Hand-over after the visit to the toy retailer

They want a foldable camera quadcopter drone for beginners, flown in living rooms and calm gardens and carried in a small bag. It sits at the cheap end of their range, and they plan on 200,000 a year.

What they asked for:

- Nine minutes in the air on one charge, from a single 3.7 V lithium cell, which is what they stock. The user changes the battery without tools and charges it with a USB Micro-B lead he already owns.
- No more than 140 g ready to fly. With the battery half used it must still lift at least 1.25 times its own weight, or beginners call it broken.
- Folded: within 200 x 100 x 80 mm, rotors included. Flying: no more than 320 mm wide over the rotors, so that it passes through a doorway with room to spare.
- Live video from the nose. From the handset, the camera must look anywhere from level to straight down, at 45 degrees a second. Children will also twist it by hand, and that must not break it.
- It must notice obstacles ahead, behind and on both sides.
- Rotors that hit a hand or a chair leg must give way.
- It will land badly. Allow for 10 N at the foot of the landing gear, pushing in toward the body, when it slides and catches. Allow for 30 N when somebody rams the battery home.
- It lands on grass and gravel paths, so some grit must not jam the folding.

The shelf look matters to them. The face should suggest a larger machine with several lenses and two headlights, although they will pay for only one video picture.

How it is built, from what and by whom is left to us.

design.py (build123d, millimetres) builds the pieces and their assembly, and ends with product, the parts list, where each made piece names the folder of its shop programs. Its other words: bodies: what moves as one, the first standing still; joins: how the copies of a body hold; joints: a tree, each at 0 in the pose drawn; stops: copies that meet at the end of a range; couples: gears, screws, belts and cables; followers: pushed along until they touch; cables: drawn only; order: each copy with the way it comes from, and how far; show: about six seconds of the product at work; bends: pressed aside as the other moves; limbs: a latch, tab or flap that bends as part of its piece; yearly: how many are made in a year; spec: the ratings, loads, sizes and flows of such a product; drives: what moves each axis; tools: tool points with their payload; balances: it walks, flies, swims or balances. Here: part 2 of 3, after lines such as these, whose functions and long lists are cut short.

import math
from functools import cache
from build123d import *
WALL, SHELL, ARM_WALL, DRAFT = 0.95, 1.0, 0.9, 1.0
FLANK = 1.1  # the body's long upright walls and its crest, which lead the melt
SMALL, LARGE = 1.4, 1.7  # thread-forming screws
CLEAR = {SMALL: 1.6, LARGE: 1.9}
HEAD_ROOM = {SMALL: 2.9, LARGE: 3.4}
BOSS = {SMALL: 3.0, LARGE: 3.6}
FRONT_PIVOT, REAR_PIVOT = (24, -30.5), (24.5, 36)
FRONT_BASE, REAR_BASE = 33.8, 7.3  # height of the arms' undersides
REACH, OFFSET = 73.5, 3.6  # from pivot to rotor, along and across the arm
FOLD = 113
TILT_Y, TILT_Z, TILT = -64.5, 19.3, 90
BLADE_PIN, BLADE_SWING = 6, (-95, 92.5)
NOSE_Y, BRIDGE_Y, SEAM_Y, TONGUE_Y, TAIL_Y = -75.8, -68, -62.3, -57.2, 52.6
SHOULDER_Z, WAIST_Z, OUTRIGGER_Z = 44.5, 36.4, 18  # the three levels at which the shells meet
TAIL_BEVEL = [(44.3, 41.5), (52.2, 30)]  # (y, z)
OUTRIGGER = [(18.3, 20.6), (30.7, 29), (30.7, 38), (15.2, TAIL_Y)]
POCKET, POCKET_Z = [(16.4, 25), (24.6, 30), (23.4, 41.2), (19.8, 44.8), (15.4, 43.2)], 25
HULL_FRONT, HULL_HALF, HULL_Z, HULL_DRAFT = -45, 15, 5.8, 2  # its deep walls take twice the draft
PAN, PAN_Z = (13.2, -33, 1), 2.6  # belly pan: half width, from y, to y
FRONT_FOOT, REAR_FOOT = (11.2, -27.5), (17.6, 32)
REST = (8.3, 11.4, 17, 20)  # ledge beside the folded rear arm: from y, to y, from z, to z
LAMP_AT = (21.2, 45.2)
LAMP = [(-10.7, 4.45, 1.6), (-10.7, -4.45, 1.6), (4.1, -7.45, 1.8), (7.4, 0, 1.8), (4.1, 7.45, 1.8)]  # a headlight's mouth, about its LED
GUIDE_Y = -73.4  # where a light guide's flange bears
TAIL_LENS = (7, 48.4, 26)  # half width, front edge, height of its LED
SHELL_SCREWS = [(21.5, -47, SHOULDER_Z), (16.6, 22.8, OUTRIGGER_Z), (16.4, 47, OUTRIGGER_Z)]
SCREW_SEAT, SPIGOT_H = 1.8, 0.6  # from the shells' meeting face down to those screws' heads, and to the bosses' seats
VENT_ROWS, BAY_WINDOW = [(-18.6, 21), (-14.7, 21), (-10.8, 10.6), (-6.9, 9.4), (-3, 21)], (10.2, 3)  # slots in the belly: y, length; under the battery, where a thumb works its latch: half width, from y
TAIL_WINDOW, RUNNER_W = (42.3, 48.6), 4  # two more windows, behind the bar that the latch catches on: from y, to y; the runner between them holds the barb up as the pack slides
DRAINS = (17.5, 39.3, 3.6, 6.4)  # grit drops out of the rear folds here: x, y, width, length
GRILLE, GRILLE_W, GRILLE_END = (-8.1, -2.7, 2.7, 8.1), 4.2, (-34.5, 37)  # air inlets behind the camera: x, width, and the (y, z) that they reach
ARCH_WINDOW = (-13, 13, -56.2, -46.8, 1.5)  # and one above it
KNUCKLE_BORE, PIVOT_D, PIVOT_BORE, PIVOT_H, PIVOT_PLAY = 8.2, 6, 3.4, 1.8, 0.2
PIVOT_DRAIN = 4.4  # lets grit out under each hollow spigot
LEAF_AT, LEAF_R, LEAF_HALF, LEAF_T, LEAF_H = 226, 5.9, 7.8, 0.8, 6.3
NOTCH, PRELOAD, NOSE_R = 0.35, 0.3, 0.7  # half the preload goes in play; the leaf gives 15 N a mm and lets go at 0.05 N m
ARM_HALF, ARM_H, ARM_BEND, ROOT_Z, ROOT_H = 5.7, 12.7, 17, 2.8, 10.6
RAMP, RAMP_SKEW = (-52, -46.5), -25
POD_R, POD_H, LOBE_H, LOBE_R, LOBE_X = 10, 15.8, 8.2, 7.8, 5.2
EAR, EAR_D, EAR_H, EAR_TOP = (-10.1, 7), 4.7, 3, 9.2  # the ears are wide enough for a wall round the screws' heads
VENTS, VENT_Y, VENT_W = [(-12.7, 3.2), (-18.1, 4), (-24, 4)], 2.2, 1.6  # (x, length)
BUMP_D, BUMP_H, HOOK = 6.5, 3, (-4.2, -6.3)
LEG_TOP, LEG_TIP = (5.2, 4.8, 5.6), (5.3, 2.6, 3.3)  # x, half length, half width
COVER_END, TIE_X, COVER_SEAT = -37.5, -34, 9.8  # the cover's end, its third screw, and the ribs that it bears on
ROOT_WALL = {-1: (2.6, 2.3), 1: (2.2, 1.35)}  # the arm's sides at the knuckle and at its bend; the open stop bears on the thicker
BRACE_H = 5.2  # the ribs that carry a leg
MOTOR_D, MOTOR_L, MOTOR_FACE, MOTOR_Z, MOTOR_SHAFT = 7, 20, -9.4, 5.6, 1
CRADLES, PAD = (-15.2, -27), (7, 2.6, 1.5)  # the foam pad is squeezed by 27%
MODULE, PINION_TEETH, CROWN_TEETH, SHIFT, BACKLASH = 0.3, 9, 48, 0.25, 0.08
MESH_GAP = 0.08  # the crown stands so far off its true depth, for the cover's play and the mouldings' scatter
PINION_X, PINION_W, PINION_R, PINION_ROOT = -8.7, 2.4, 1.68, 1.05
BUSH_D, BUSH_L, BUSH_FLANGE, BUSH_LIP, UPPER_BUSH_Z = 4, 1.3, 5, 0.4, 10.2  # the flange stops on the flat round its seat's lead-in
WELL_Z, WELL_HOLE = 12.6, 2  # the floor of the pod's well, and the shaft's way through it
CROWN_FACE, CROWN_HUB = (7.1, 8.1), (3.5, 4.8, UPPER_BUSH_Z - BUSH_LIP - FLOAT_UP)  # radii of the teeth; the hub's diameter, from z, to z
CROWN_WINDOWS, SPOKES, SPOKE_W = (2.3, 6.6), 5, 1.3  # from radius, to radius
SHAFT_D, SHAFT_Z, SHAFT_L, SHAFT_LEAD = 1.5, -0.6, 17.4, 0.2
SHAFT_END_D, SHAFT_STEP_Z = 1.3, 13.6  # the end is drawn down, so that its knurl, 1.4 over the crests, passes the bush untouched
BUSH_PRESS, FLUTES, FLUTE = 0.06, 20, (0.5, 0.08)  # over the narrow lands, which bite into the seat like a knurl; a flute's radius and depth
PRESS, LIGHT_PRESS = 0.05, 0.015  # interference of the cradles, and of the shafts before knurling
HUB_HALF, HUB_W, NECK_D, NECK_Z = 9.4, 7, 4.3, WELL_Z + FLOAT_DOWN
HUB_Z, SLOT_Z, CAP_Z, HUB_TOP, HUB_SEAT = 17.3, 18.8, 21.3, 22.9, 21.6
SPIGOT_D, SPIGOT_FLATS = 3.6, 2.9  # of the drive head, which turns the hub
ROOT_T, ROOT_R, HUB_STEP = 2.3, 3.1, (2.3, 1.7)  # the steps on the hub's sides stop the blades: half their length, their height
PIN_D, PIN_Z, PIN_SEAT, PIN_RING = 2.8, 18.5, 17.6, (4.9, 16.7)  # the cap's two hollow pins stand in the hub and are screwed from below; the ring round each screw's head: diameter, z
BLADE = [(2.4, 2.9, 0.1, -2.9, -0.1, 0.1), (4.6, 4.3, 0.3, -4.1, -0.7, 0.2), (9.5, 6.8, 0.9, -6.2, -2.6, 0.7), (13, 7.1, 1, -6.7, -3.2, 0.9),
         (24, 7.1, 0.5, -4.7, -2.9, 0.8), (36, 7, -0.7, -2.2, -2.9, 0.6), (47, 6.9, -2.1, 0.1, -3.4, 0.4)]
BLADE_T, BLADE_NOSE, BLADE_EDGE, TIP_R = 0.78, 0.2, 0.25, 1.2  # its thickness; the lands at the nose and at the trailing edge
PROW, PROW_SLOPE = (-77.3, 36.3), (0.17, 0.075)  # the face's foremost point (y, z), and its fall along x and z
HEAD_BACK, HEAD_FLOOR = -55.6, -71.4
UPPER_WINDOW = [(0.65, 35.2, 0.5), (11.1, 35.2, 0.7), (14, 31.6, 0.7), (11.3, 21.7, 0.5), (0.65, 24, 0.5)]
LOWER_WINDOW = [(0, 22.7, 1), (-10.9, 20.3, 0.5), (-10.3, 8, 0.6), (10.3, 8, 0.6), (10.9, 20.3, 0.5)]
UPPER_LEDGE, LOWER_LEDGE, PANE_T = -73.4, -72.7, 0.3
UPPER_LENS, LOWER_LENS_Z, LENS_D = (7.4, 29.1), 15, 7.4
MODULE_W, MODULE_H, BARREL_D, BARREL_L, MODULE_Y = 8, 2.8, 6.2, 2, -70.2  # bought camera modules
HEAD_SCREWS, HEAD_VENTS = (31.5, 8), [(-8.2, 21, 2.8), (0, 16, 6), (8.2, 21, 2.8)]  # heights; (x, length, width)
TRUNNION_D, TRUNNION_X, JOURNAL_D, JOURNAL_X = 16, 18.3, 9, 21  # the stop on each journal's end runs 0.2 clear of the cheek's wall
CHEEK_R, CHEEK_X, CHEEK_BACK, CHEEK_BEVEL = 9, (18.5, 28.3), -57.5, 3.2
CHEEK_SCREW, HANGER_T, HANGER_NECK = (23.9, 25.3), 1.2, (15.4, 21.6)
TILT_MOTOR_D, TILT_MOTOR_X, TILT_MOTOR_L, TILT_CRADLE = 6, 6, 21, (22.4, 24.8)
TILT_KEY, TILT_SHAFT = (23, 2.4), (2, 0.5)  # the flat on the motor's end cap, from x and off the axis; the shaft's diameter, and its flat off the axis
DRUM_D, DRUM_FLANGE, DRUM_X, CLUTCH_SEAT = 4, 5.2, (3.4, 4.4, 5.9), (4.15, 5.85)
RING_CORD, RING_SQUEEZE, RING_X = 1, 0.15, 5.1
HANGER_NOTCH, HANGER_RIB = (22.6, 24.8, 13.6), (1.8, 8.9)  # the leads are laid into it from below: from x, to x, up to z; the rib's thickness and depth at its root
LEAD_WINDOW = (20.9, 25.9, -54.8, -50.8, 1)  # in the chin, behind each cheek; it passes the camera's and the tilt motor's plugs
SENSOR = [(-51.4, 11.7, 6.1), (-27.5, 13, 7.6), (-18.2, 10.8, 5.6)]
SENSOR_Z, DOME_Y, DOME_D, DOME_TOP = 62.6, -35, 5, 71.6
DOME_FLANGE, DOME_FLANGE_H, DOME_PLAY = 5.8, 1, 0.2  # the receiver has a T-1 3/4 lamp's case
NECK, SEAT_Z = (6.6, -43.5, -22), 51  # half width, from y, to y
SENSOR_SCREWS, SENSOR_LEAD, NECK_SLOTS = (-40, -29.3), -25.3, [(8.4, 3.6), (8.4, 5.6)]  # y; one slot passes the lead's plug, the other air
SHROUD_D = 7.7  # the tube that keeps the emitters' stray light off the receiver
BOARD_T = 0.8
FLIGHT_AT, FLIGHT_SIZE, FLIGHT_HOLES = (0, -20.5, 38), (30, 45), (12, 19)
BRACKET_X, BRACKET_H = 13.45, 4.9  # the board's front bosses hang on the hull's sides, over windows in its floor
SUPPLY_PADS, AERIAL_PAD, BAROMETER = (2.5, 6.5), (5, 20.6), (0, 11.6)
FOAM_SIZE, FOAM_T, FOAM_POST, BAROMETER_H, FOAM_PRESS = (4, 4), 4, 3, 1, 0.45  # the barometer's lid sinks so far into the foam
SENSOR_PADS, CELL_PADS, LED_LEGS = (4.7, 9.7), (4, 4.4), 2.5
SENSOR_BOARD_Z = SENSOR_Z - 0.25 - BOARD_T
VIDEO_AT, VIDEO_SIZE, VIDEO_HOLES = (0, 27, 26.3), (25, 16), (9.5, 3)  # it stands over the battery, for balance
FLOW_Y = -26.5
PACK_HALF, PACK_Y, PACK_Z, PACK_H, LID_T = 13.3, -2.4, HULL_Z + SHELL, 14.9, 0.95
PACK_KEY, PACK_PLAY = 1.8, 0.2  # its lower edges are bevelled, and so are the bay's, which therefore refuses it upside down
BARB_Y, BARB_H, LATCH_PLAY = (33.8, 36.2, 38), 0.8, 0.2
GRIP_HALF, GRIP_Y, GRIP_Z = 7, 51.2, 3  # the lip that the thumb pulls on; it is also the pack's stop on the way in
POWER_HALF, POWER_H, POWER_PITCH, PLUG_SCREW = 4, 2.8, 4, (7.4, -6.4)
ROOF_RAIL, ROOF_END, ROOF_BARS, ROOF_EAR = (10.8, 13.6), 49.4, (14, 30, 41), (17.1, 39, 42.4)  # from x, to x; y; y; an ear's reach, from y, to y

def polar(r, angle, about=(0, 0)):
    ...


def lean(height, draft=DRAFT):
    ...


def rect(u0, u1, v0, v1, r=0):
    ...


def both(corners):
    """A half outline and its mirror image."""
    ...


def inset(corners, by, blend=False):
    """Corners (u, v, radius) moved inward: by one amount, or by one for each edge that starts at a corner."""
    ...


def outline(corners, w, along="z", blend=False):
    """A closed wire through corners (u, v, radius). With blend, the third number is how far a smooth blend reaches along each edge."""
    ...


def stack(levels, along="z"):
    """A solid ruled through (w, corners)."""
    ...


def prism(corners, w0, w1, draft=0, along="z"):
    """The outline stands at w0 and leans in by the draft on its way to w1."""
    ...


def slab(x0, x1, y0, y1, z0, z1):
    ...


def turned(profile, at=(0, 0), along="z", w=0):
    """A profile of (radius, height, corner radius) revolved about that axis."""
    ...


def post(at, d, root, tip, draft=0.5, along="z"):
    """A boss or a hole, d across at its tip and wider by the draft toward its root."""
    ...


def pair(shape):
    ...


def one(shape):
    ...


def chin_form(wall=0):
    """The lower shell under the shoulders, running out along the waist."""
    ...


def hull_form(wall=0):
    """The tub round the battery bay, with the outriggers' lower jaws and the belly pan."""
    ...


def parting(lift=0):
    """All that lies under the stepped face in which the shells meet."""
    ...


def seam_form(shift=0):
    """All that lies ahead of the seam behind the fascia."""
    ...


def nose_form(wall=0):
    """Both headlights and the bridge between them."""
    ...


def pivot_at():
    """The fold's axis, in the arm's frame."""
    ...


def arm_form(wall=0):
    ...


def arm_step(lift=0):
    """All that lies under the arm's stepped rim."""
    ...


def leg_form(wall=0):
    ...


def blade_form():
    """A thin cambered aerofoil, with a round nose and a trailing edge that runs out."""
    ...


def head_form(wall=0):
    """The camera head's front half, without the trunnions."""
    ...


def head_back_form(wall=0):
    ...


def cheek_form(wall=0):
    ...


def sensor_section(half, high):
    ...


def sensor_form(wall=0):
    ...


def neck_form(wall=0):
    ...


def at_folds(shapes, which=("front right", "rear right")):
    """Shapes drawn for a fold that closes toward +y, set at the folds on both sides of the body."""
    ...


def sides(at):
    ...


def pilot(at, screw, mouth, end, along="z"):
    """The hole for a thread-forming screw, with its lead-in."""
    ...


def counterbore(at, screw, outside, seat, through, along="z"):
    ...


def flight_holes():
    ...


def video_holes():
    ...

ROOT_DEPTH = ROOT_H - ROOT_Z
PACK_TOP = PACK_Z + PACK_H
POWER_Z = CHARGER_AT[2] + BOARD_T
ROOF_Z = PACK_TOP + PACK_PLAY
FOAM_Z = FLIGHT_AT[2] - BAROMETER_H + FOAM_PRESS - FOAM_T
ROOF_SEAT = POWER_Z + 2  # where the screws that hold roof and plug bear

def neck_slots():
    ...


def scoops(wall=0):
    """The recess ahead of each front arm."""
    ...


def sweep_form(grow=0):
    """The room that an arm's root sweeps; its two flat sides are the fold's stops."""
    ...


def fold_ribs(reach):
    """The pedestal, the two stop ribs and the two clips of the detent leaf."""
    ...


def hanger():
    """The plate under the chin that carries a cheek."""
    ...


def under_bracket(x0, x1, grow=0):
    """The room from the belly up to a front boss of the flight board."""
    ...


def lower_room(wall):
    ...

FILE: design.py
def make_lower_shell():
    screws = [(at, z) for x, y, z in SHELL_SCREWS for at in sides((x, y))]
    floor = HULL_Z + SHELL
    with BuildPart() as inner:
        add(at_folds(fold_ribs(13), ["front right"]) + at_folds(fold_ribs(8.5), ["rear right"]))
        add([post(at, KNUCKLE_BORE, base - 3, base + ROOT_Z - 0.1) for (x, y), base in ((FRONT_PIVOT, FRONT_BASE), (REAR_PIVOT, REAR_BASE)) for at in sides((x + 2.4, y))])  # join the pedestals to the walls
        add(pair(prism([(18, 45.3), (20.6, 45), (22.6, 46.2), (18.6, 49.4)], HULL_Z, OUTRIGGER_Z + 1)))  # and the last screws' wells
        add([post(at, HEAD_ROOM[LARGE] + 2 * WALL, z - 15, z + 1) for at, z in screws])
        add(bay_guides())
        (x, y), r = flight_holes()[0], BOSS[SMALL] / 2
        add(pair(under_bracket(BRACKET_X, HULL_HALF + 2)) + pair(prism([(x - r, y - r, r - 0.1), (HULL_HALF + 2, y - r), (HULL_HALF + 2, y + r), (x - r, y + r, r - 0.1)], FLIGHT_AT[2], FLIGHT_AT[2] - BRACKET_H - 0.1, -0.5)))
        add([post(at, BOSS[SMALL], 0, POWER_Z) for at in sides(PLUG_SCREW)])
        x, y = PLUG_SCREW  # gussets take the battery's push
        add(pair(stack([(PAN_Z, rect(x - 0.8, x + 0.8, y - 6.6, y)), (POWER_Z - 1, rect(x - 0.6, x + 0.6, y - 1.8, y - 0.2))])))
        half = MODULE_W / 2 + 0.1
        add(prism(rect(-half - 1.4, half + 1.4, PAN[1], FLOW_Y + half + 1.4), PAN_Z, PAN_Z + SHELL + 2.5, DRAFT))  # pocket of the downward camera
        add(prism(rect(-half, half, FLOW_Y - half, FLOW_Y + half), PAN_Z - 1, PAN_Z + 5, -0.5), mode=Mode.SUBTRACT)
    with BuildPart() as shell:
        add([chin_form(), hull_form()])
        add(scoops(), mode=Mode.SUBTRACT)
        add(pair(hanger()))
        x, (thick, deep) = CHEEK_X[0] + 0.1, HANGER_RIB
        add(pair(stack([(WAIST_Z, rect(x, x + thick, CHEEK_BACK + 0.5, CHEEK_BACK + deep)), (TILT_Z - 6, rect(x + 0.3, x + thick - 0.3, CHEEK_BACK + 0.5, CHEEK_BACK + 2))])))
        for (x, y), top in ((FRONT_FOOT, PAN_Z), (REAR_FOOT, HULL_Z)):
            add(pair(prism(rect(x - 1.2, x + 1.2, y - 2.6, y + 2.6, 0.6), 0, top + 0.4, -5)))
        add(pair(prism(rect(*REST), HULL_HALF - 0.3, OUTRIGGER[0][0], DRAFT, "x")))
        add(lower_room(SHELL) - inner.part.solids(), mode=Mode.SUBTRACT)
        add(parting(), mode=Mode.INTERSECT)
        add(seam_form(), mode=Mode.SUBTRACT)
        add(at_folds([sweep_form()]) + slot_mouths() + [battery_mouth()], mode=Mode.SUBTRACT)
        r = (KNUCKLE_BORE - PIVOT_PLAY) / 2
        add(at_folds([turned([(0, -0.5), (r, -0.5), (r, PIVOT_H - 0.4), (r - 0.3, PIVOT_H), (0, PIVOT_H)])]))  # spigots
        add(at_folds([post((0, 0), 2 * (r - WALL) - 0.1, PIVOT_H + 1, -3.3), post((0, 0), PIVOT_DRAIN, -3, -7), prism(rect(LEAF_R - 0.05, LEAF_R + LEAF_T + 0.05, -LEAF_HALF - 0.1, LEAF_HALF + 0.1), ROOT_DEPTH - LEAF_H - 0.1, ROOT_DEPTH + 1, -0.5).rotate(Axis.Z, LEAF_AT)]), mode=Mode.SUBTRACT)
        add(pair(prism(rect(PACK_HALF + PACK_PLAY + 0.02, PACK_HALF + 1.45, *ROOF_EAR[1:]), OUTRIGGER_Z - 0.1, ROOF_Z, 0.5)))  # the pillars' tops
        add(pair(slab(GRIP_HALF + 0.3, PACK_HALF, TAIL_Y - 1, TAIL_Y, HULL_Z + 0.05, floor - 0.02)))  # lands, one of which takes the gate
        add(prism(rect(-GRIP_HALF - 0.3, GRIP_HALF + 0.3, GRIP_Y - 0.05, 60), HULL_Z - 1, floor + 1), mode=Mode.SUBTRACT)
        add(prism(rect(-1.55, 1.55, SEAM_Y, SEAM_Y + 5.5), 42, LAMP_AT[1] + 1.5, 0.5))  # boss for the fascia's screw
        add(pair(prism([(15.9, WAIST_Z - 2.4), (16.4, WAIST_Z - 2.4), (17.9, WAIST_Z - 0.8), (17.9, WAIST_Z - 0.05), (17.2, WAIST_Z - 0.05), (17.15, WAIST_Z + 1.5), (15.95, WAIST_Z + 1.5)], -3, 3, along="y")))  # tabs inside the top shell's skirt
        add(camera_seats())
        add([counterbore(at, LARGE, z - 16, z - SCREW_SEAT, z + 1) for at, z in screws] + [post(at, BOSS[LARGE] - 0.25, z + 0.5, z - SPIGOT_H, 5) for at, z in screws], mode=Mode.SUBTRACT)
        add([pilot(at, SMALL, POWER_Z, POWER_Z - 4.7) for at in sides(PLUG_SCREW)] + [pilot(at, SMALL, FLIGHT_AT[2], FLIGHT_AT[2] - 4) for at in flight_holes()[:2]], mode=Mode.SUBTRACT)
        add([pilot((0, LAMP_AT[1]), SMALL, SEAM_Y, SEAM_Y + 4.5, "y")] + [pilot(at, SMALL, TILT_Y, TILT_Y + 4.6, "y") for at in sides(CHEEK_SCREW)], mode=Mode.SUBTRACT)
        add(pair(prism(rect(*HANGER_NOTCH[:2], 0, HANGER_NOTCH[2], 0.9), CHEEK_BACK - 0.5, CHEEK_BACK + 2, along="y")) + pair(prism(rect(*LEAD_WINDOW), 30, 37.2)), mode=Mode.SUBTRACT)
        add([prism(rect(x - GRILLE_W / 2, x + GRILLE_W / 2, HULL_FRONT - 2, GRILLE_END[0]), HULL_Z - 1, GRILLE_END[1], 0.5) for x in GRILLE] + [prism(rect(*ARCH_WINDOW), WAIST_Z, SHOULDER_Z)], mode=Mode.SUBTRACT)
        add(pair(under_bracket(max(GRILLE), BRACKET_X + 0.01, 0.01)), mode=Mode.SUBTRACT)
        with BuildSketch(Plane.XY.offset(PAN_Z - 1)):  # belly: camera window and vents
            with Locations((0, FLOW_Y)):
                Circle(BARREL_D / 2 + 0.1)
            for y, length in VENT_ROWS:
                with Locations((0, y)):
                    SlotOverall(length, 2.7)
        extrude(amount=HULL_Z + 3 - PAN_Z, mode=Mode.SUBTRACT)
        with BuildSketch(Plane.XY.offset(HULL_Z - 1)):  # the windows under the battery; the latch catches on the first one's rear edge
            with Locations((0, BAY_WINDOW[1])):
                RectangleRounded(2 * BAY_WINDOW[0], BARB_Y[2] + LATCH_PLAY - BAY_WINDOW[1], 3, align=(Align.CENTER, Align.MIN))
            wide = BAY_WINDOW[0] - RUNNER_W / 2
            with Locations(*sides(((RUNNER_W + wide) / 2, sum(TAIL_WINDOW) / 2))):
                RectangleRounded(wide, TAIL_WINDOW[1] - TAIL_WINDOW[0], 2)
            with Locations(*sides(DRAINS[:2])):
                RectangleRounded(*DRAINS[2:], 1)
        extrude(amount=2.5, mode=Mode.SUBTRACT)
    return shell.part


def slot_mouths(grow=0):
    return pair(prism(rect(19.9 - grow, 26, 18, 25 + grow), REAR_BASE + ROOT_Z + 0.1 - grow, OUTRIGGER_Z + 1, -DRAFT))


def bay_side(grow=0):
    """One side of the bay, as (x, z) from the floor up: the bevel that keys the pack, then a drafted wall."""
    x, z = PACK_HALF + PACK_PLAY - 0.1 + grow, PACK_Z - grow
    return [(x - PACK_KEY + 0.05, z), (x, z + PACK_KEY - 0.05), (x + lean(OUTRIGGER_Z - z, 0.5), OUTRIGGER_Z + 1)]


def battery_mouth(grow=0):
    return prism(both(bay_side(grow)), TAIL_Y - 3, 80, along="y")


def bay_guides():
    """Bevelled rails along the bay's floor, and the pillars that carry its roof."""
    (x0, z0), (x1, z1), _ = bay_side(0.02)
    rail = prism([(x0 - 0.3, z0 - 0.3), (x1, z1), (x1 + 0.95, z1), (x1 + 1, z0 - 0.3)], SHELL_SCREWS[1][1], TAIL_Y, along="y")
    return pair(rail) + pair(prism(rect(x1, PACK_HALF + 1.6, ROOF_EAR[1] - 0.15, ROOF_EAR[2] + 0.15), HULL_Z, OUTRIGGER_Z + 1, 0.5))


def make_bay_roof():
    # Holds the pack down along its whole way, keeps the leads off it, and carries the video module, the flight board's rear end and the barometer's foam
    (inner, outer), top, front = ROOF_RAIL, ROOF_Z + SHELL, PLUG_SCREW[1] - 2.6
    barometer = (0, FLIGHT_AT[1] + BAROMETER[1])
    with BuildPart() as roof:
        with BuildSketch(Plane.XY.offset(ROOF_Z)):
            with Locations((0, front)):
                RectangleRounded(2 * outer, ROOF_END - front, 1.5, align=(Align.CENTER, Align.MIN))
            edges = (PACK_Y + 0.5, *ROOF_BARS, ROOF_END + 5)
            for y0, y1 in zip(edges, edges[1:]):
                with Locations((0, (y0 + y1) / 2)):
                    RectangleRounded(2 * inner, y1 - y0 - 2, 1.5, mode=Mode.SUBTRACT)
            with Locations(barometer):
                Circle(FOAM_POST / 2 + 0.6)
            with Locations(*video_holes()):
                Circle(BOSS[SMALL] / 2 + 0.4)
        extrude(amount=SHELL)
        add(pair(prism(rect(inner + 0.7, inner + 1.7, front + 1, ROOF_EAR[2]), top - 0.1, top + 1.3, 0.5)))  # stiffening ribs
        add(pair(prism(rect(outer - 0.6, ROOF_EAR[0], *ROOF_EAR[1:]), ROOF_Z, POCKET_Z - SHELL)))
        add([post(at, HEAD_ROOM[SMALL] + 2 * WALL, ROOF_Z + 0.1, POWER_Z + 1) for at in sides(PLUG_SCREW)])
        add([post(at, BOSS[SMALL] - 0.1, top - 0.1, FLIGHT_AT[2]) for at in flight_holes()[2:]] + [post(at, BOSS[SMALL], top - 0.1, VIDEO_AT[2]) for at in video_holes()])
        add(post(barometer, FOAM_POST, top - 0.1, FOAM_Z))
        add([counterbore(at, SMALL, top + 2, ROOF_SEAT, POWER_Z) for at in sides(PLUG_SCREW)], mode=Mode.SUBTRACT)
        add([pilot(at, SMALL, FLIGHT_AT[2], FLIGHT_AT[2] - 4) for at in flight_holes()[2:]] + [pilot(at, SMALL, VIDEO_AT[2], VIDEO_AT[2] - 3.7) for at in video_holes()], mode=Mode.SUBTRACT)
        add(prism([(ROOF_END - 1, ROOF_Z), (ROOF_END + 0.3, ROOF_Z + 0.5), (ROOF_END + 0.3, ROOF_Z - 1), (ROOF_END - 1, ROOF_Z - 1)], -20, 20, along="x"), mode=Mode.SUBTRACT)  # lead-in
    return roof.part


def tilt_motor_form(by=0):
    """The tilt motor's case, in its place; the flat on its end cap faces the hanger."""
    r, end = TILT_MOTOR_D / 2 + by, TILT_MOTOR_X + TILT_MOTOR_L
    case = turned([(0, TILT_MOTOR_X), (r, TILT_MOTOR_X, 0.3), (r, end, 0.3), (0, end)], (TILT_Y, TILT_Z), "x")
    return one(case - slab(TILT_KEY[0] + 4 * abs(by), 40, TILT_Y + TILT_KEY[1] + by, 0, 0, 40))


def camera_seats():
    """On each hanger: the rear half of the tilt bearing, whose tips are the tilt's stops, and the cheek's boss; on the right one, the cradle that keys the motor."""
    seat = lambda x0, x1, half, room: one(prism(rect(x0, x1, TILT_Z - half, TILT_Z + half), CHEEK_BACK + 0.2, TILT_Y + 0.02, 0.5, "y") - room)
    journal = post((TILT_Y, TILT_Z), JOURNAL_D + 0.2, CHEEK_X[0] - 1, JOURNAL_X + 1, 0, "x")
    return [*pair(seat(CHEEK_X[0] + 0.05, JOURNAL_X, JOURNAL_D / 2 + 1.2, journal)), seat(*TILT_CRADLE, TILT_MOTOR_D / 2 + 2.2, tilt_motor_form(-PRESS / 2)),
            *[post(at, BOSS[SMALL], CHEEK_BACK + 0.2, TILT_Y, 0.5, "y") for at in sides(CHEEK_SCREW)]]


def lamp_outline(by):
    return inset([(LAMP_AT[0] + x, LAMP_AT[1] + z, r) for x, z, r in LAMP], by)


def make_fascia():
    at = (0, LAMP_AT[1])
    with BuildPart() as fascia:
        add(nose_form())
        add(seam_form(), mode=Mode.INTERSECT)
        add(nose_form(WALL) - prism(rect(-2.5, 2.5, 38, 54), BRIDGE_Y, SEAM_Y, 0.5, "y"), mode=Mode.SUBTRACT)
        add(pair(stack([(BRIDGE_Y + 0.6, rect(4.9, 6.1, 42.5, 47)), (SEAM_Y - 0.1, rect(4.95, 6.05, 42.3, 46))], "y")))
        add(pair(stack([(SEAM_Y - 0.5, rect(4.98, 6.02, 42.8, 45.9)), (SEAM_Y + 3, rect(5.02, 5.98, 42.85, 45))], "y")))  # tabs over the lower shell's floor
        add(pair(prism(lamp_outline(1), NOSE_Y - 0.1, GUIDE_Y - SHELL, DRAFT, "y")), mode=Mode.SUBTRACT)
        add(pair(prism(lamp_outline(2.1), GUIDE_Y - 2, GUIDE_Y + 0.5, along="y")), mode=Mode.SUBTRACT)
        add(counterbore(at, SMALL, BRIDGE_Y - 1, SEAM_Y - SHELL, SEAM_Y + 0.5, "y"), mode=Mode.SUBTRACT)
    return fascia.part


def guide_funnel(wall=0):
    """The light guide's hollow, with the LED's place at the origin and the flange's face at y = 0."""
    throat = [(*polar(1.9 + wall, a), 0.3 + wall) for a in (150, 210, 295, 0, 65)]
    return stack([(-2.2, inset(LAMP, 3.2 - wall)), (0.6 + wall * 0.4, inset(LAMP, 3.3 - wall)), (4.2 + wall * 0.8, throat)], "y")


def make_light_guide():
    with BuildPart() as guide:
        add(prism(inset(LAMP, 2.2), 0.2, -2.1, DRAFT, "y"))
        add(prism(inset(LAMP, 1.5), 0, 1, along="y"))
        add(one(guide_funnel(WALL + 0.1) & slab(-20, 20, 0.5, 10, -20, 20)))
        add(post((0, 0), 5, 4, 7, 0.5, "y"))
        add([guide_funnel(), post((0, 0), 3, 3, 8, 0, "y")], mode=Mode.SUBTRACT)
    return guide.part


def tail_wall(by):
    """The tail's wall in side view, moved in by so much: (y, z) from the lens's front edge down to the battery."""
    (y0, z0), (y1, z1) = TAIL_BEVEL
    fall, y, z = (z0 - z1) / (y1 - y0), TAIL_LENS[1] + 0.1, PACK_TOP + 0.3
    rise = (TAIL_Y - y1) / (z1 - OUTRIGGER_Z)
    top, knee = z0 - (y - y0) * fall - by * math.hypot(1, fall), z1 - by * (math.hypot(1, fall) - fall)
    return [(y, top), (y1 - by, knee), (y1 - by + (knee - z) * rise, z)]


def make_tail_lens():
    half, _, led = TAIL_LENS
    (_, _), knee, foot = tail_wall(FLANK + 0.05)
    with BuildPart() as lens:
        add(prism([*tail_wall(0), *tail_wall(FLANK + 0.1)[::-1]], -half + 0.1, half - 0.1, along="x"))
        add(pair(prism([(foot[0], foot[1]), (knee[0], knee[1] - 0.2), (knee[0] - 1.25, knee[1] - 0.2), (foot[0] - 1.25, foot[1])], half - 1.5, half + 1.5, along="x")))  # flanges
        add(post((0, led), 5, knee[0] + 0.5, knee[0] - 5.5, 0.5, "y"))
        add(post((0, led), 3, knee[0] - 6, knee[0] - 0.3, 0, "y"), mode=Mode.SUBTRACT)
    return lens.part


def make_detent_leaf():
    """Lies across x at the leaf's radius from the fold; its nose drops into the knuckle's notch."""
    nose = ARM_HALF - NOTCH - PRELOAD - lean(ROOT_DEPTH - LEAF_H)
    with BuildPart() as leaf:
        with BuildSketch():
            Polygon((LEAF_R, -LEAF_HALF), (LEAF_R + LEAF_T, -LEAF_HALF), (LEAF_R + LEAF_T, LEAF_HALF), (LEAF_R, LEAF_HALF), align=None)
            with Locations((nose, 0)):
                SlotOverall(LEAF_R + LEAF_T - nose - 0.05, 2 * NOSE_R, align=(Align.MIN, Align.CENTER))
        extrude(amount=LEAF_H)
        lead_in = [(nose - 0.1, 1.2), (LEAF_R - 0.1, -0.1), (LEAF_R + 2, -0.1), (LEAF_R + 2, LEAF_H + 0.1), (LEAF_R - 0.1, LEAF_H + 0.1), (nose - 0.1, LEAF_H - 1.2)]
        add(prism(lead_in, -LEAF_HALF - 1, LEAF_HALF + 1, along="y"), mode=Mode.INTERSECT)
    return leaf.part


# ---------------------------------------------------------------- Arms
def ears():
    return [(EAR[0], s * EAR[1]) for s in (1, -1)]


def cover_screws():
    return [*ears(), (TIE_X, 0)]


def lead_way(grow=0):
    # The leads' way into the knuckle is cut from above, so that its ring stays closed below, where the stops bear
    return prism(rect(KNUCKLE_BORE / 2 - 0.4 - grow, ARM_HALF + grow, -1.15 - grow, 1.15 + grow), ROOT_Z + 3 - grow, ROOT_H + 3, -0.5)


def root_wall(s):
    """Thickens the channel's side toward the knuckle, where the bending is greatest."""
    start, knee = polar(ARM_HALF - ROOT_WALL[s][0], 90 * s - ARM_BEND, pivot_at()), pivot_at()[0] + OFFSET / math.tan(math.radians(ARM_BEND))
    return prism([start, (knee + 0.6 * s, s * (ARM_HALF - ROOT_WALL[s][1])), (RAMP[0], s * (ARM_HALF - 0.7)), (RAMP[0], 14 * s), (start[0], 14 * s)], ARM_H + 1, -2, DRAFT)


def knuckle_place():
    return Location((*pivot_at(), 0), (0, 0, -ARM_BEND))


def cradle(x, z0, z1, half):
    """A rib across the arm with a half-round seat for the motor."""
    return prism(rect(x - 0.55, x + 0.55, -half, half), z0, z1, 0.5) - post((0, MOTOR_Z), MOTOR_D - PRESS, x - 2, x + 2, 0, "x")


def vent_slots(rows, z0, z1):
    return [prism(rect(x - length / 2, x + length / 2, s * VENT_Y - VENT_W / 2, s * VENT_Y + VENT_W / 2, 0.4), z0, z1) for x, length in rows for s in (1, -1)]


@cache
def make_arm_a():
    """The front right and rear left arm."""
    knuckle, r = knuckle_place(), PIVOT_D / 2
    inner = [post((0, 0), 2 * ARM_HALF - 0.9, -2, 14, 0).moved(knuckle), post((0, 0), NECK_D + 2.4, POD_H, UPPER_BUSH_Z), post((TIE_X, 0), BOSS[SMALL] + 0.1, ARM_H, EAR_H)]
    inner += [root_wall(s) for s in (1, -1)] + [prism(rect(COVER_SEAT, 14, s * 1.85, s * 2.95), LOBE_H, SHELL, 0.5) for s in (1, -1)]
    inner += [s for x in CRADLES for s in cradle(x, ARM_H + 1, MOTOR_Z + 0.1, 8).solids()]
    with BuildPart() as arm:
        add(arm_form())
        add(arm_form(ARM_WALL) - inner, mode=Mode.SUBTRACT)
        add(arm_step(), mode=Mode.SUBTRACT)
        add([turned([(0, EAR_H - 1), (BOSS[SMALL] / 2 + 0.05, EAR_H - 1), (BOSS[SMALL] / 2 - 0.02, EAR_TOP, 1.3), (0, EAR_TOP)], at) for at in ears()])
        add(turned([(0, ROOT_H - 0.3), (r, ROOT_H - 0.3), (r, ROOT_H + PIVOT_H - 0.3), (r - 0.3, ROOT_H + PIVOT_H), (0, ROOT_H + PIVOT_H)], pivot_at()))
        add([post(at, EAR_D + 0.2, -1, EAR_H) for at in ears()] + [pilot(at, SMALL, EAR_H, EAR_TOP - 1.5) for at in cover_screws()], mode=Mode.SUBTRACT)
        cuts = [post((0, 0), KNUCKLE_BORE, ROOT_Z - 1, ROOT_H - WALL), post((0, 0), PIVOT_BORE, ROOT_H - 2, ROOT_H + 3, 0), lead_way()]
        cuts += [post(polar(ARM_HALF - NOTCH + 0.8, a), 1.6, ROOT_H + 1, ROOT_Z - 0.1) for a in (LEAF_AT, LEAF_AT - FOLD)]  # detent notches: open, folded
        add([c.moved(knuckle) for c in cuts], mode=Mode.SUBTRACT)
        r, hole, well, under = BUSH_D / 2, WELL_HOLE / 2, NECK_D / 2 + 0.25, WELL_Z - ARM_WALL
        add(turned([(0, UPPER_BUSH_Z - 1), (r + 0.3, UPPER_BUSH_Z - 1), (r + 0.3, UPPER_BUSH_Z), (r, UPPER_BUSH_Z + 0.3), (r, under), (hole, under), (hole, WELL_Z),
                    (well, WELL_Z), (well + 0.05, POD_H + 1), (0, POD_H + 1)]), mode=Mode.SUBTRACT)
        add(vent_slots(VENTS, ROOT_H + 0.3, ARM_H + 1), mode=Mode.SUBTRACT)
    return arm.part


def make_arm_b():
    with BuildPart() as arm:
        add(make_arm_a().mirror(Plane.XZ))
    return arm.part


def hook_window(grow=0):
    return slab(HOOK[1] - 0.2 - grow, HOOK[0] + grow, -1.5 - grow, 1.5 + grow, -BUMP_H + SHELL - grow, 2)


def brace():
    # A rib beside the motor that leads a leg's bending to the cover's screws
    y, splay = MOTOR_D / 2, 0.1
    plan = lambda x0, x1, near, far: [(x0, near), (MOTOR_FACE, near), (x1, near + splay * (x1 - MOTOR_FACE)), (x1, far + splay * (x1 - MOTOR_FACE)), (MOTOR_FACE, far), (x0, far)]
    return stack([(0.5, plan(TIE_X + 3, LEG_TOP[0] + 1.3, y - 0.12, y + 1.08)), (BRACE_H, plan(EAR[0] - 1.5, LEG_TOP[0] - 2.5, y, y + 1.04))])

def cover(leg):
    # Closes the arm from below, and carries the lower bush and the motor's lower cradles
    r = BUSH_D / 2
    with BuildPart() as part:
        add(one(arm_form(ARM_WALL + 0.1) & slab(COVER_END, 20, -20, 20, 0, SHELL)))
        add([post(at, EAR_D - 0.05, 0, EAR_H) for at in cover_screws()])
        add(turned([(0, 0.5), (BUMP_D / 2, 0.5), (BUMP_D / 2 - 0.8, -BUMP_H, 0.8), (0, -BUMP_H)]))
        add(prism([(-1, 0.3), (HOOK[0], 0.3), (HOOK[0], SHELL - BUMP_H), (HOOK[1], SHELL - BUMP_H), (HOOK[1], 0.05 - BUMP_H), (-1, 0.05 - BUMP_H)], -1.3, 1.3, along="y"))  # hook for a rotor guard
        if leg:
            add([leg_form(), stack([(-1, rect(-1.6, 2, -0.65, 0.65)), (-8, rect(1.1, 2, -0.55, 0.55))])])
            add([s for rib in (brace(), prism(rect(EAR[0] - 1.1, EAR[0] + 1.9, MOTOR_D / 2 + 0.4, EAR[1] - 1.2), 0.5, EAR_H - 0.1, 0.5)) for s in (rib, rib.mirror(Plane.XZ))])
            add(leg_form(SHELL) - post((0, 0), BUSH_D + 2, -BUMP_H - 40, 3, 0.5) & slab(r + 1, 20, -10, 10, -50, 5), mode=Mode.SUBTRACT)
        add([s for x in CRADLES for s in cradle(x, 0.5, MOTOR_Z - 0.1, ARM_HALF - ARM_WALL - 0.15).solids()])
        add([prism(rect(MOTOR_FACE + 0.05, MOTOR_FACE + 1.15, s * 1.75, s * 3.8), 0.5, 3.9, 0.5) for s in (1, -1)])  # the motor's end stops
        add(prism(rect(MOTOR_FACE - MOTOR_L - 1.25, MOTOR_FACE - MOTOR_L - 0.05, -2, 2), 0.5, 3.6, 0.5))
        add(turned([(0, SHELL + 1), (r + 0.3, SHELL + 1), (r + 0.3, SHELL), (r, SHELL - 0.3), (r, SHELL - BUSH_L - 0.1), (1.1, SHELL - BUSH_L - 0.1), (1.1, SHELL - BUMP_H), (0, SHELL - BUMP_H)]), mode=Mode.SUBTRACT)
        add([counterbore(at, SMALL, -1, EAR_H - 1.1, EAR_H + 1) for at in cover_screws()] + vent_slots(VENTS[:2], -1, SHELL + 0.5) + [one(hook_window() & slab(-20, 0, -5, 5, -0.1, 3))], mode=Mode.SUBTRACT)
    return part.part


def make_front_cover():
    return cover(leg=True)


def make_rear_cover():
    return cover(leg=False)


def make_motor_pad():
    """Presses the motor up into the arm's cradles, whatever the mouldings' scatter."""
    with BuildPart() as pad:
        with BuildSketch():
            RectangleRounded(*PAD[:2], 0.5)
        extrude(amount=PAD[2])
    return pad.part


# ---------------------------------------------------------------- Rotor drive
PITCH_R = MODULE * PINION_TEETH / 2
BASE_R = PITCH_R * math.cos(math.radians(20))


def half_tooth(r):
    """Half the angle that a pinion's tooth takes at that radius, without backlash."""
    involute = lambda a: math.tan(a) - a
    return (math.pi / 2 + 2 * SHIFT * math.tan(math.radians(20))) / PINION_TEETH + involute(math.radians(20)) - involute(math.acos(min(BASE_R / r, 1)))


def make_pinion():
    with BuildPart() as pinion:
        with BuildSketch():
            with BuildLine():
                pitch = 360 / PINION_TEETH
                for k in range(PINION_TEETH):
                    point = lambda r, side, k=k: polar(r, k * pitch + side * math.degrees(half_tooth(r)))
                    for side in (-1, 1):
                        Line(point(PINION_ROOT, side), point(BASE_R, side))
                        ThreePointArc(*(point(r, side) for r in (BASE_R, (BASE_R + PINION_R) / 2, PINION_R)))
                    RadiusArc(point(PINION_R, 1), point(PINION_R, -1), PINION_R)
                    RadiusArc(point(PINION_ROOT, -1, k + 1), point(PINION_ROOT, 1), PINION_ROOT)
            make_face()
            Circle((MOTOR_SHAFT - LIGHT_PRESS) / 2, mode=Mode.SUBTRACT)
        extrude(amount=PINION_W)
        add(turned([(0, -0.1), (MOTOR_SHAFT / 2 + 0.2, -0.1), (MOTOR_SHAFT / 2 - 0.1, 0.5), (0, 0.5)]), mode=Mode.SUBTRACT)  # lead-in
    return pinion.part


CROWN_BASE = MOTOR_Z + MESH_GAP
CROWN_TIP, CROWN_ROOT = CROWN_BASE + PINION_ROOT + 0.1, CROWN_BASE + PINION_R + 0.1


def crown_tooth(radius):
    """At each radius a tooth is the rack that meshes with the pinion at that radius's speed."""
    rolling = radius * PINION_TEETH / CROWN_TEETH
    slope = math.tan(math.acos(BASE_R / rolling))
    half = lambda z: math.pi * radius / CROWN_TEETH - rolling * half_tooth(rolling) + (z - CROWN_BASE - rolling) * slope - BACKLASH / 2
    top = CROWN_ROOT + 0.02
    return [(-half(CROWN_TIP), CROWN_TIP), (half(CROWN_TIP), CROWN_TIP), (half(top), top), (-half(top), top)]


def make_crown_gear():
    d, z0, z1 = CROWN_HUB
    bore = (SHAFT_D - LIGHT_PRESS) / 2
    tooth = stack([(r, crown_tooth(r)) for r in CROWN_FACE], "x").rotate(Axis.Z, 180 / CROWN_TEETH)
    with BuildPart() as gear:
        with BuildSketch(Plane.XZ):
            Polygon((bore + 0.2, z0), (d / 2 - 0.1, z0), (d / 2, CROWN_ROOT), (CROWN_FACE[1] + 0.1, CROWN_ROOT), (CROWN_FACE[1] + 0.1, CROWN_ROOT + WALL), (d / 2, CROWN_ROOT + WALL),
                    (d / 2 - 0.05, z1), (bore + 0.2, z1), (bore, z1 - 0.3), (bore, z0 + 0.3), align=None)
        revolve(axis=Axis.Z)
        with PolarLocations(0, CROWN_TEETH):
            add(tooth)
        with BuildSketch(Plane.XY.offset(CROWN_ROOT)) as windows:
            Circle(CROWN_WINDOWS[1])
            Circle(CROWN_WINDOWS[0], mode=Mode.SUBTRACT)
            with PolarLocations(0, SPOKES):
                Rectangle(CROWN_FACE[1], SPOKE_W, align=(Align.MIN, Align.CENTER), mode=Mode.SUBTRACT)
            fillet(windows.vertices(), 0.5)
        extrude(amount=WALL, mode=Mode.SUBTRACT)
    return gear.part


def shaft_profile():
    """(radius, height) from the lower end."""
    r, end, step, lead = SHAFT_D / 2, SHAFT_END_D / 2, SHAFT_STEP_Z - SHAFT_Z, SHAFT_LEAD
    return [(0, 0), (r - lead, 0), (r, lead), (r, step), (end, step + 0.3), (end, SHAFT_L - lead), (end - lead, SHAFT_L), (0, SHAFT_L)]


def make_rotor_shaft():
    # Knurled under the gear and on its thinner end, and drawn plain
    with BuildPart() as shaft:
        with BuildSketch(Plane.XZ):
            Polygon(*shaft_profile(), align=None)
        revolve(axis=Axis.Z)
    return shaft.part


BUSH_BORE = SHAFT_D + 0.04


def bush_section():
    """The fluted shank; the lands take up the moulded seat's scatter without splitting it."""
    r, (flute, depth) = (BUSH_D + BUSH_PRESS) / 2, FLUTE
    with BuildSketch() as section:
        Circle(r)
        with PolarLocations(r + flute - depth, FLUTES):
            Circle(flute, mode=Mode.SUBTRACT)
    return section.sketch


def make_bush():
    section = bush_section()
    with BuildPart() as bush:
        Cylinder(BUSH_FLANGE / 2, BUSH_LIP, align=(Align.CENTER, Align.CENTER, Align.MAX))
        extrude(section, amount=BUSH_L)
        Cylinder(BUSH_BORE / 2, 4 * BUSH_L, mode=Mode.SUBTRACT)
    return bush.part


def make_motor_can():
    """Along x, its face at the origin."""
    with BuildPart() as can:
        add(turned([(0, -MOTOR_L), (MOTOR_D / 2, -MOTOR_L, 0.3), (MOTOR_D / 2, 0, 0.5), (1.3, 0), (1.3, 0.4), (0.52, 0.4), (0.52, 1.5 - MOTOR_L), (0, 1.5 - MOTOR_L)], along="x"))
    return can.part


def make_motor_shaft():
    with BuildPart() as shaft:
        add(turned([(0, 1.6 - MOTOR_L), (MOTOR_SHAFT / 2, 1.6 - MOTOR_L), (MOTOR_SHAFT / 2, 3.4, 0.15), (0, 3.4)], along="x"))
    return shaft.part


# ---------------------------------------------------------------- Rotors
HUB_MEET = HUB_SEAT - 0.9  # where the cap's boss meets the drive head


def spigot(play, z0, z1):
    """The drive head's upper end, with its two flats."""
    flat = (SPIGOT_FLATS + play) / 2
    return one(post((0, 0), SPIGOT_D + play, z0, z1, 0) & slab(-5, 5, -flat, flat, 0, 40))


def make_drive_head():
    """Pressed on the shaft over three diameters; the rotor comes off it by one screw."""
    r, bore, end, step = NECK_D / 2, (SHAFT_D - LIGHT_PRESS) / 2, (SHAFT_END_D - LIGHT_PRESS) / 2, SHAFT_STEP_Z + 0.2
    with BuildPart() as head:
        add(spigot(0, HUB_Z - 0.1, HUB_MEET))
        chamfer(head.faces().sort_by(Axis.Z)[-1].edges(), 0.3)
        add(turned([(0, NECK_Z), (r - 0.6, NECK_Z), (r - 0.35, NECK_Z + 0.3), (r - 0.3, POD_H - 1.5), (r - 0.02, POD_H - 0.5), (r, HUB_Z), (0, HUB_Z)]))
        add(turned([(0, NECK_Z - 1), (bore + 0.2, NECK_Z - 1), (bore + 0.2, NECK_Z), (bore, NECK_Z + 0.3), (bore, step), (end, step + 0.3), (end, SHAFT_Z + SHAFT_L + 0.2), (0, SHAFT_Z + SHAFT_L + 0.2)]), mode=Mode.SUBTRACT)
        add(pilot((0, 0), SMALL, HUB_MEET, SHAFT_Z + SHAFT_L), mode=Mode.SUBTRACT)
    return head.part


def make_hub():
    pins = sides((BLADE_PIN, 0))
    with BuildPart() as hub:
        with BuildSketch(Plane.XY.offset(HUB_Z)):
            SlotOverall(2 * HUB_HALF, HUB_W)
        extrude(amount=SLOT_Z - HUB_Z)
        fillet(hub.faces().sort_by(Axis.Z)[0].edges(), 0.4)
        add([prism(rect(-HUB_STEP[0], HUB_STEP[0], s * 2.1, s * (HUB_W / 2 - 0.3)), SLOT_Z - 0.1, SLOT_Z + HUB_STEP[1], 0.5) for s in (1, -1)])
        add([post(at, PIN_RING[0], HUB_Z + 0.1, PIN_RING[1], 3) for at in pins])
        add([post(at, PIN_D + 0.05, PIN_Z, SLOT_Z + 1, 0) for at in pins] + [counterbore(at, SMALL, PIN_RING[1] - 1, PIN_SEAT, SLOT_Z) for at in pins], mode=Mode.SUBTRACT)
        add(spigot(0.06, HUB_Z - 1, CAP_Z), mode=Mode.SUBTRACT)
    return hub.part


def make_hub_cap():
    pins = sides((BLADE_PIN, 0))
    with BuildPart() as cap:
        with BuildSketch(Plane.XY.offset(CAP_Z)):
            SlotOverall(2 * HUB_HALF, HUB_W)
        extrude(amount=HUB_TOP - CAP_Z)
        fillet(cap.faces().sort_by(Axis.Z)[-1].edges(), 0.5)
        add(post((0, 0), HEAD_ROOM[SMALL] + 1.9, CAP_Z + 0.1, HUB_MEET))
        add([turned([(0, CAP_Z + 0.1), (PIN_D / 2, CAP_Z + 0.1), (PIN_D / 2, PIN_Z + 0.12), (PIN_D / 2 - 0.12, PIN_Z), (0, PIN_Z)], at) for at in pins])
        add([counterbore((0, 0), SMALL, HUB_TOP + 1, HUB_SEAT, SLOT_Z)] + [pilot(at, SMALL, PIN_Z, PIN_SEAT + 4.5) for at in pins], mode=Mode.SUBTRACT)
    return cap.part


@cache
def make_blade_a():
    """Turns anticlockwise, seen from above; origin on its pin."""
    tip = BLADE[-1]
    with BuildPart() as blade:
        with BuildSketch(Plane.XY.offset(-ROOT_T / 2)):
            with BuildLine():
                ThreePointArc((0, ROOT_R), (-ROOT_R, 0), (0, -ROOT_R))
                Line((0, -ROOT_R), (3, -ROOT_R))
                Bezier((3, -ROOT_R), (7, -ROOT_R), (9.8, -1.8), (9.8, 0))
                Bezier((9.8, 0), (9.8, 1.8), (7, ROOT_R), (3, ROOT_R))
                Line((3, ROOT_R), (0, ROOT_R))
            make_face()
        extrude(amount=ROOT_T)
        add(blade_form())
        add(prism([(-5, -12), (tip[0] - 14, -12), (tip[0] - 14, tip[3] - 3.6), (tip[0] - 0.1, tip[3] + 0.2, TIP_R), (tip[0] - 0.1, tip[1] - 0.15, TIP_R), (tip[0] - 14, tip[1] + 1), (-5, 12)], -8, 8), mode=Mode.INTERSECT)
        Cylinder((PIN_D + 0.2) / 2, 4, mode=Mode.SUBTRACT)
    return blade.part


def make_blade_b():
    """Turns clockwise, so that the four rotors' torques cancel."""
    with BuildPart() as blade:
        add(make_blade_a().mirror(Plane.XZ))
    return blade.part


# ---------------------------------------------------------------- Camera
def trunnions(wall=0):
    r, j = TRUNNION_D / 2 - wall, JOURNAL_D / 2 - wall * 1.1
    half = [(r, TRUNNION_X - wall - 0.2, 0.6 - wall / 3), (j, TRUNNION_X - wall), (j, JOURNAL_X + wall), (0, JOURNAL_X + wall)]
    return turned([*half, *[(c[0], -c[1], *c[2:]) for c in half[::-1]]], (TILT_Y, TILT_Z), "x")


def hood(wall=0):
    """The flared recess round the working lens."""
    throat = [(*polar(BARREL_D / 2 + 1.3, a, (0, LOWER_LENS_Z)), 2.5) for a in (90, 160, 230, 310, 20)]
    return stack([(LOWER_LEDGE - 0.01 + wall, inset(LOWER_WINDOW, 0.9 - wall)), (MODULE_Y - WALL + wall, inset(throat, -wall * 1.5))], "y")


def head_floor(wall):
    """The wall behind the three windows."""
    low, seat = LOWER_WINDOW[2][1] - wall, (0, LOWER_LENS_Z)
    return [prism(rect(-20, 20, low - lean(6), 50), PROW[0], HEAD_FLOOR - WALL + wall, DRAFT, "y"),
            turned([(0, HEAD_FLOOR - WALL), (5 + 3 * wall, HEAD_FLOOR - WALL), (4 + 1.5 * wall, MODULE_Y - WALL + wall), (0, MODULE_Y - WALL + wall)], seat, "y"), hood(wall)]


def clutch_seat(root):
    """A rib from that wall to the halves' meeting face, with half of the bore in which the clutch ring is squeezed."""
    d = DRUM_D + 2 * RING_CORD * (1 - RING_SQUEEZE)
    rib = prism(rect(*CLUTCH_SEAT, TILT_Z - d / 2 - 1.2, TILT_Z + d / 2 + 1.2), TILT_Y, root, -0.5, "y")
    return one(rib - post((TILT_Y, TILT_Z), d, 0, 10, 0, "x"))


def make_camera_front():
    ahead = slab(-40, 40, -90, TILT_Y, -10, 50)
    inner = head_floor(WALL) + [post((0, z), BOSS[SMALL], PROW[0], TILT_Y + 1, 0.5, "y") for z in HEAD_SCREWS]
    inner += pair(prism(rect(MODULE_W / 2 + 0.1, MODULE_W / 2 + 1.1, LOWER_LENS_Z - 2.5, LOWER_LENS_Z + 2.5), HEAD_FLOOR - 0.5, MODULE_Y + 2, 0.5, "y"))
    with BuildPart() as front:
        add([head_form(), one(trunnions() & ahead)])
        quadrant = post((TILT_Y, TILT_Z), JOURNAL_D + 3, JOURNAL_X - 1, JOURNAL_X, 0, "x") & slab(0, 30, -90, TILT_Y, TILT_Z, 50)
        add(pair(one(quadrant)))  # meets the hanger's stops
        add(one(head_form(WALL) + trunnions(WALL)) - inner, mode=Mode.SUBTRACT)
        add(clutch_seat(HEAD_FLOOR - 0.3))
        add(pair(prism(UPPER_WINDOW, UPPER_LEDGE, -79, -DRAFT, "y")) + [prism(LOWER_WINDOW, LOWER_LEDGE, -79, -DRAFT, "y"), hood()], mode=Mode.SUBTRACT)
        add(pair(prism(inset(UPPER_WINDOW, 1), UPPER_LEDGE - 0.1, HEAD_FLOOR - WALL, 15, "y")), mode=Mode.SUBTRACT)
        add([post(at, LENS_D + 0.1, -74, -71, 0, "y") for at in sides(UPPER_LENS)] + [post((0, LOWER_LENS_Z), BARREL_D + 0.2, -73, -69, 0, "y")], mode=Mode.SUBTRACT)
        add([post((0, z), BOSS[SMALL] - 0.1, TILT_Y - 0.1, TILT_Y + 0.5, 3, "y") for z in HEAD_SCREWS])
        add([pilot((0, z), SMALL, TILT_Y + 0.5, TILT_Y - 4.2, "y") for z in HEAD_SCREWS], mode=Mode.SUBTRACT)
    return front.part


HEAD_SEAT = TILT_Y + 1.6


def make_camera_back():
    # The head's rear half
    behind = slab(-40, 40, TILT_Y, 0, -10, 50)
    inner = [post((0, z), HEAD_ROOM[SMALL] + 2, HEAD_BACK + 1, TILT_Y - 1, 0.5, "y") for z in HEAD_SCREWS]
    with BuildPart() as back:
        add([head_back_form(), one(trunnions() & behind)])
        add(one(head_back_form(WALL) + trunnions(WALL)) - inner, mode=Mode.SUBTRACT)
        add(clutch_seat(HEAD_BACK - 0.5))
        add([counterbore((0, z), SMALL, HEAD_BACK + 1, HEAD_SEAT, TILT_Y - 1, "y") for z in HEAD_SCREWS], mode=Mode.SUBTRACT)
        add([post((0, z), BOSS[SMALL], TILT_Y - 0.5, TILT_Y + 0.5, 3, "y") for z in HEAD_SCREWS], mode=Mode.SUBTRACT)
        with BuildSketch(Plane.XZ.offset(-HEAD_BACK - 0.5)):  # vents for the camera
            for x, length, width in HEAD_VENTS:
                with Locations((x, sum(HEAD_SCREWS) / 2)):
                    SlotOverall(length, width, rotation=90)
        extrude(amount=WALL + 1, mode=Mode.SUBTRACT)
    return back.part


def make_dummy_lens():
    """Its flange's front face at z = 0."""
    r = LENS_D / 2
    with BuildPart() as lens:
        with BuildSketch(Plane.XZ):
            with BuildLine():
                Polyline((0, 0.5), (r - 1.4, 0.2), (r - 1.1, -1), (r + 0.7, -1), (r + 0.7, 0), (r, 0), (r, 1.7), (r - 0.6, 1.7), (r - 1, 1.4), (r - 1.5, 1.4), (r - 1.5, 1.6), (r - 1.9, 1.6), (r - 2.1, 1.4))
                RadiusArc((r - 2.1, 1.4), (0.15, 1.85), -3.1)
                Polyline((0.15, 1.85), (0, 1.85), (0, 0.5))
            make_face()
        revolve(axis=Axis.Z)
    return lens.part


def pane_outline(window):
    return [(x, y, 0.5) for x, y, _ in inset(window, 0.15)]


def pane(window):
    with BuildPart() as sheet:
        extrude(Face(outline(pane_outline(window), 0)), amount=PANE_T, dir=(0, 0, 1))
    return sheet.part


def make_upper_pane():
    return pane(UPPER_WINDOW)


def make_lower_pane():
    return pane(LOWER_WINDOW)


def cheek_slot(grow=0):
    half = JOURNAL_D / 2 + 1.3 + grow
    return [prism(rect(CHEEK_X[0] - 3, CHEEK_X[0] + 1.6, TILT_Z - half, TILT_Z + half), TILT_Y - grow, CHEEK_BACK + 1, -0.5, "y"),
            post((TILT_Y, TILT_Z), JOURNAL_D + 0.2 + 2 * grow, CHEEK_X[0] - 3, CHEEK_X[0] + 1.6, 0, "x")]


def cheek(motor):
    inner = [post(CHEEK_SCREW, HEAD_ROOM[SMALL] + 2, -76, TILT_Y, 0.5, "y")]
    if motor:  # its rib clamps the tilt motor in the hanger's cradle
        inner = (inner[0] + prism(rect(*TILT_CRADLE, TILT_Z - 5.1, TILT_Z + 5.1), -75, TILT_Y - 0.1, 0.5, "y") - tilt_motor_form(-PRESS / 2)).solids()
    with BuildPart() as part:
        add(cheek_form())
        add(cheek_form(SHELL) - inner, mode=Mode.SUBTRACT)
        (x, z), r = CHEEK_SCREW, HEAD_ROOM[SMALL] / 2 - 0.05
        scoop = [(TILT_Y - 2.2, rect(x - r, x + r, z - r, z + r, r - 0.05)), (TILT_Y - 11, rect(x - r - 0.3, x + r + 1.6, z - r - 0.3, z + r + 4, r + 0.9))]
        add(stack(scoop, "y"), mode=Mode.SUBTRACT)  # the screw's scoop flares, so that its rim is blunt
        add(cheek_slot() + [counterbore(CHEEK_SCREW, SMALL, -76, TILT_Y - SHELL, TILT_Y + 0.5, "y")], mode=Mode.SUBTRACT)
    return part.part


def make_right_cheek():
    return cheek(motor=True)


def make_left_cheek():
    with BuildPart() as part:
        add(cheek(motor=False).mirror(Plane.YZ))
    return part.part


def make_tilt_motor():
    with BuildPart() as motor:
        add(tilt_motor_form())
        add([post((TILT_Y, TILT_Z), TILT_SHAFT[0] + 0.04, TILT_MOTOR_X - 1, TILT_MOTOR_X + 2, 0, "x"), tilt_carrier(0.04).moved(Location((TILT_MOTOR_X, TILT_Y, TILT_Z)))], mode=Mode.SUBTRACT)
    return motor.part


def tilt_shaft_form(by=0):
    """Along x, from the gearbox's face at the origin."""
    return one(post((0, 0), TILT_SHAFT[0] + 2 * by, -3, 1.9, 0, "x") - slab(-4, -0.05, -2, 2, TILT_SHAFT[1] + by, 2))


def tilt_carrier(play=0):
    """The gearbox's last planet carrier, which keeps the shaft in it."""
    return post((0, 0), TILT_MOTOR_D - 2 + 2 * play, 1 - play, 2 + play, 0, "x")


def make_tilt_shaft():
    with BuildPart() as shaft:
        add([tilt_shaft_form(), tilt_carrier()])
    return shaft.part


def make_clutch_drum():
    """The ring lies between its flange and the gearbox's face."""
    start, flange, end = (x - TILT_MOTOR_X for x in DRUM_X)
    r = DRUM_D / 2
    with BuildPart() as drum:
        add(turned([(0, start), (DRUM_FLANGE / 2, start), (DRUM_FLANGE / 2, flange), (r, flange), (r, end - 0.2), (r - 0.2, end), (0, end)], along="x"))
        add([tilt_shaft_form(-LIGHT_PRESS), turned([(0, end - 0.45), (0.9, end - 0.45), (1.25, end + 0.05), (0, end + 0.05)], along="x")], mode=Mode.SUBTRACT)
    return drum.part


def make_clutch_ring():
    with BuildPart() as ring:
        Torus((DRUM_D + RING_CORD) / 2, RING_CORD / 2)
    return ring.part


def camera_module(barrel):
    """Looks along +z; its body's front face is z = 0."""
    r = BARREL_D / 2
    with BuildPart() as module:
        Box(MODULE_W, MODULE_W, MODULE_H, align=(Align.CENTER, Align.CENTER, Align.MAX))
        add(turned([(0, -1), (r, -1), (r, barrel), (r - 0.6, barrel), (r - 1, barrel - 0.3), (r - 1.5, barrel - 0.3), (r - 1.9, barrel - 0.6), (0.7, barrel - 0.3, 1), (0, barrel - 0.3)]))
    return module.part


def make_nose_camera():
    return camera_module(BARREL_L)


def make_flow_camera():
    return camera_module(SHELL)


# ---------------------------------------------------------------- Sensor pod
def emitter_holes(grow=0):
    """Flared seats of the side and rear LEDs, half in each shell."""
    flare = lambda w: [(0, w - 3), (1.55 + grow, w - 3), (1.55 + grow, w - 0.6), (3 + grow, w + 0.6), (0, w + 0.6)]
    return [*pair(turned(flare(12.6), (DOME_Y, SENSOR_Z), "x")), turned(flare(SENSOR[2][0] + 0.1), (0, SENSOR_Z), "y")]


def make_sensor_top():
    floor = SEAT_Z + SHELL
    inner = [post((0, y), BOSS[SMALL], 72, floor) for y in SENSOR_SCREWS]
    inner += [post((0, DOME_Y), SHROUD_D, 72, SENSOR_BOARD_Z + BOARD_T), prism(rect(-1.1, 1.1, *SENSOR_SCREWS), 72, SENSOR_BOARD_Z + BOARD_T, 0.5)]  # the shroud also holds the board down
    with BuildPart() as top:
        add(sensor_form())
        add(sensor_form(WALL), mode=Mode.SUBTRACT)
        split(bisect_by=Plane.XY.offset(SENSOR_Z))
        add([one(s & (sensor_form(WALL / 2) + neck_form(WALL / 2))) for s in inner])
        add(emitter_holes() + [post((0, DOME_Y), DOME_D + DOME_PLAY, SENSOR_BOARD_Z, DOME_TOP)] + [pilot((0, y), SMALL, floor, floor + 8) for y in SENSOR_SCREWS], mode=Mode.SUBTRACT)
        add(post((0, DOME_Y), DOME_FLANGE + DOME_PLAY, SENSOR_BOARD_Z, SENSOR_BOARD_Z + BOARD_T + DOME_FLANGE_H + 2 * DOME_PLAY), mode=Mode.SUBTRACT)  # room for the receiver's flange
    return top.part


def make_sensor_base():
    inner = pair(prism(rect(NECK[0] - 0.3, NECK[0] + 0.9, DOME_Y - 4, DOME_Y + 4), 54, SENSOR_BOARD_Z, 0.5))  # the board lies on these
    with BuildPart() as base:
        add([sensor_form(), neck_form()])
        add(one(sensor_form(SHELL + 0.05) + neck_form(SHELL)) - inner, mode=Mode.SUBTRACT)
        split(bisect_by=Plane.XY.offset(SENSOR_Z), keep=Keep.BOTTOM)
        add(emitter_holes(), mode=Mode.SUBTRACT)
        with Locations(*[(0, y, SEAT_Z) for y in SENSOR_SCREWS]):
            Cylinder(CLEAR[SMALL] / 2, 4, mode=Mode.SUBTRACT)
        add(neck_slots(), mode=Mode.SUBTRACT)
    return base.part


def make_sensor_face():
    y, half, high = SENSOR[0]
    ring = lambda by: sensor_section(half - by, high - by)
    with BuildPart() as face:
        add(stack([(y, ring(0)), (y - 0.7, ring(0.02)), (y - 1, ring(0.25))], "y"))
        add(prism(ring(SHELL + 0.1), y - 0.1, y + 1.8, 0.5, "y"))  # spigot
        add([prism(ring(1), y - 1.1, y - 0.6, 15, "y"), prism(ring(SHELL + WALL + 0.3), y + 2, y + 0.4, 0.5, "y")], mode=Mode.SUBTRACT)
        add(turned([(0, y - 1), (2.8, y - 1), (1.6, y + 0.1), (1.6, y + 1), (0, y + 1)], (0, SENSOR_Z), "y"), mode=Mode.SUBTRACT)
    return face.part


def make_led():
    """A 3 mm leaded lamp: flange on z = 0."""
    with BuildPart() as led:
        add(turned([(0, 0), (1.9, 0), (1.9, 1), (1.5, 1), (1.5, 5.16, 1.45), (0, 5.16)]))
        with Locations(*sides((LED_LEGS / 2, 0))):
            Box(0.5, 0.5, 4, align=(Align.CENTER, Align.CENTER, Align.MAX))
    return led.part
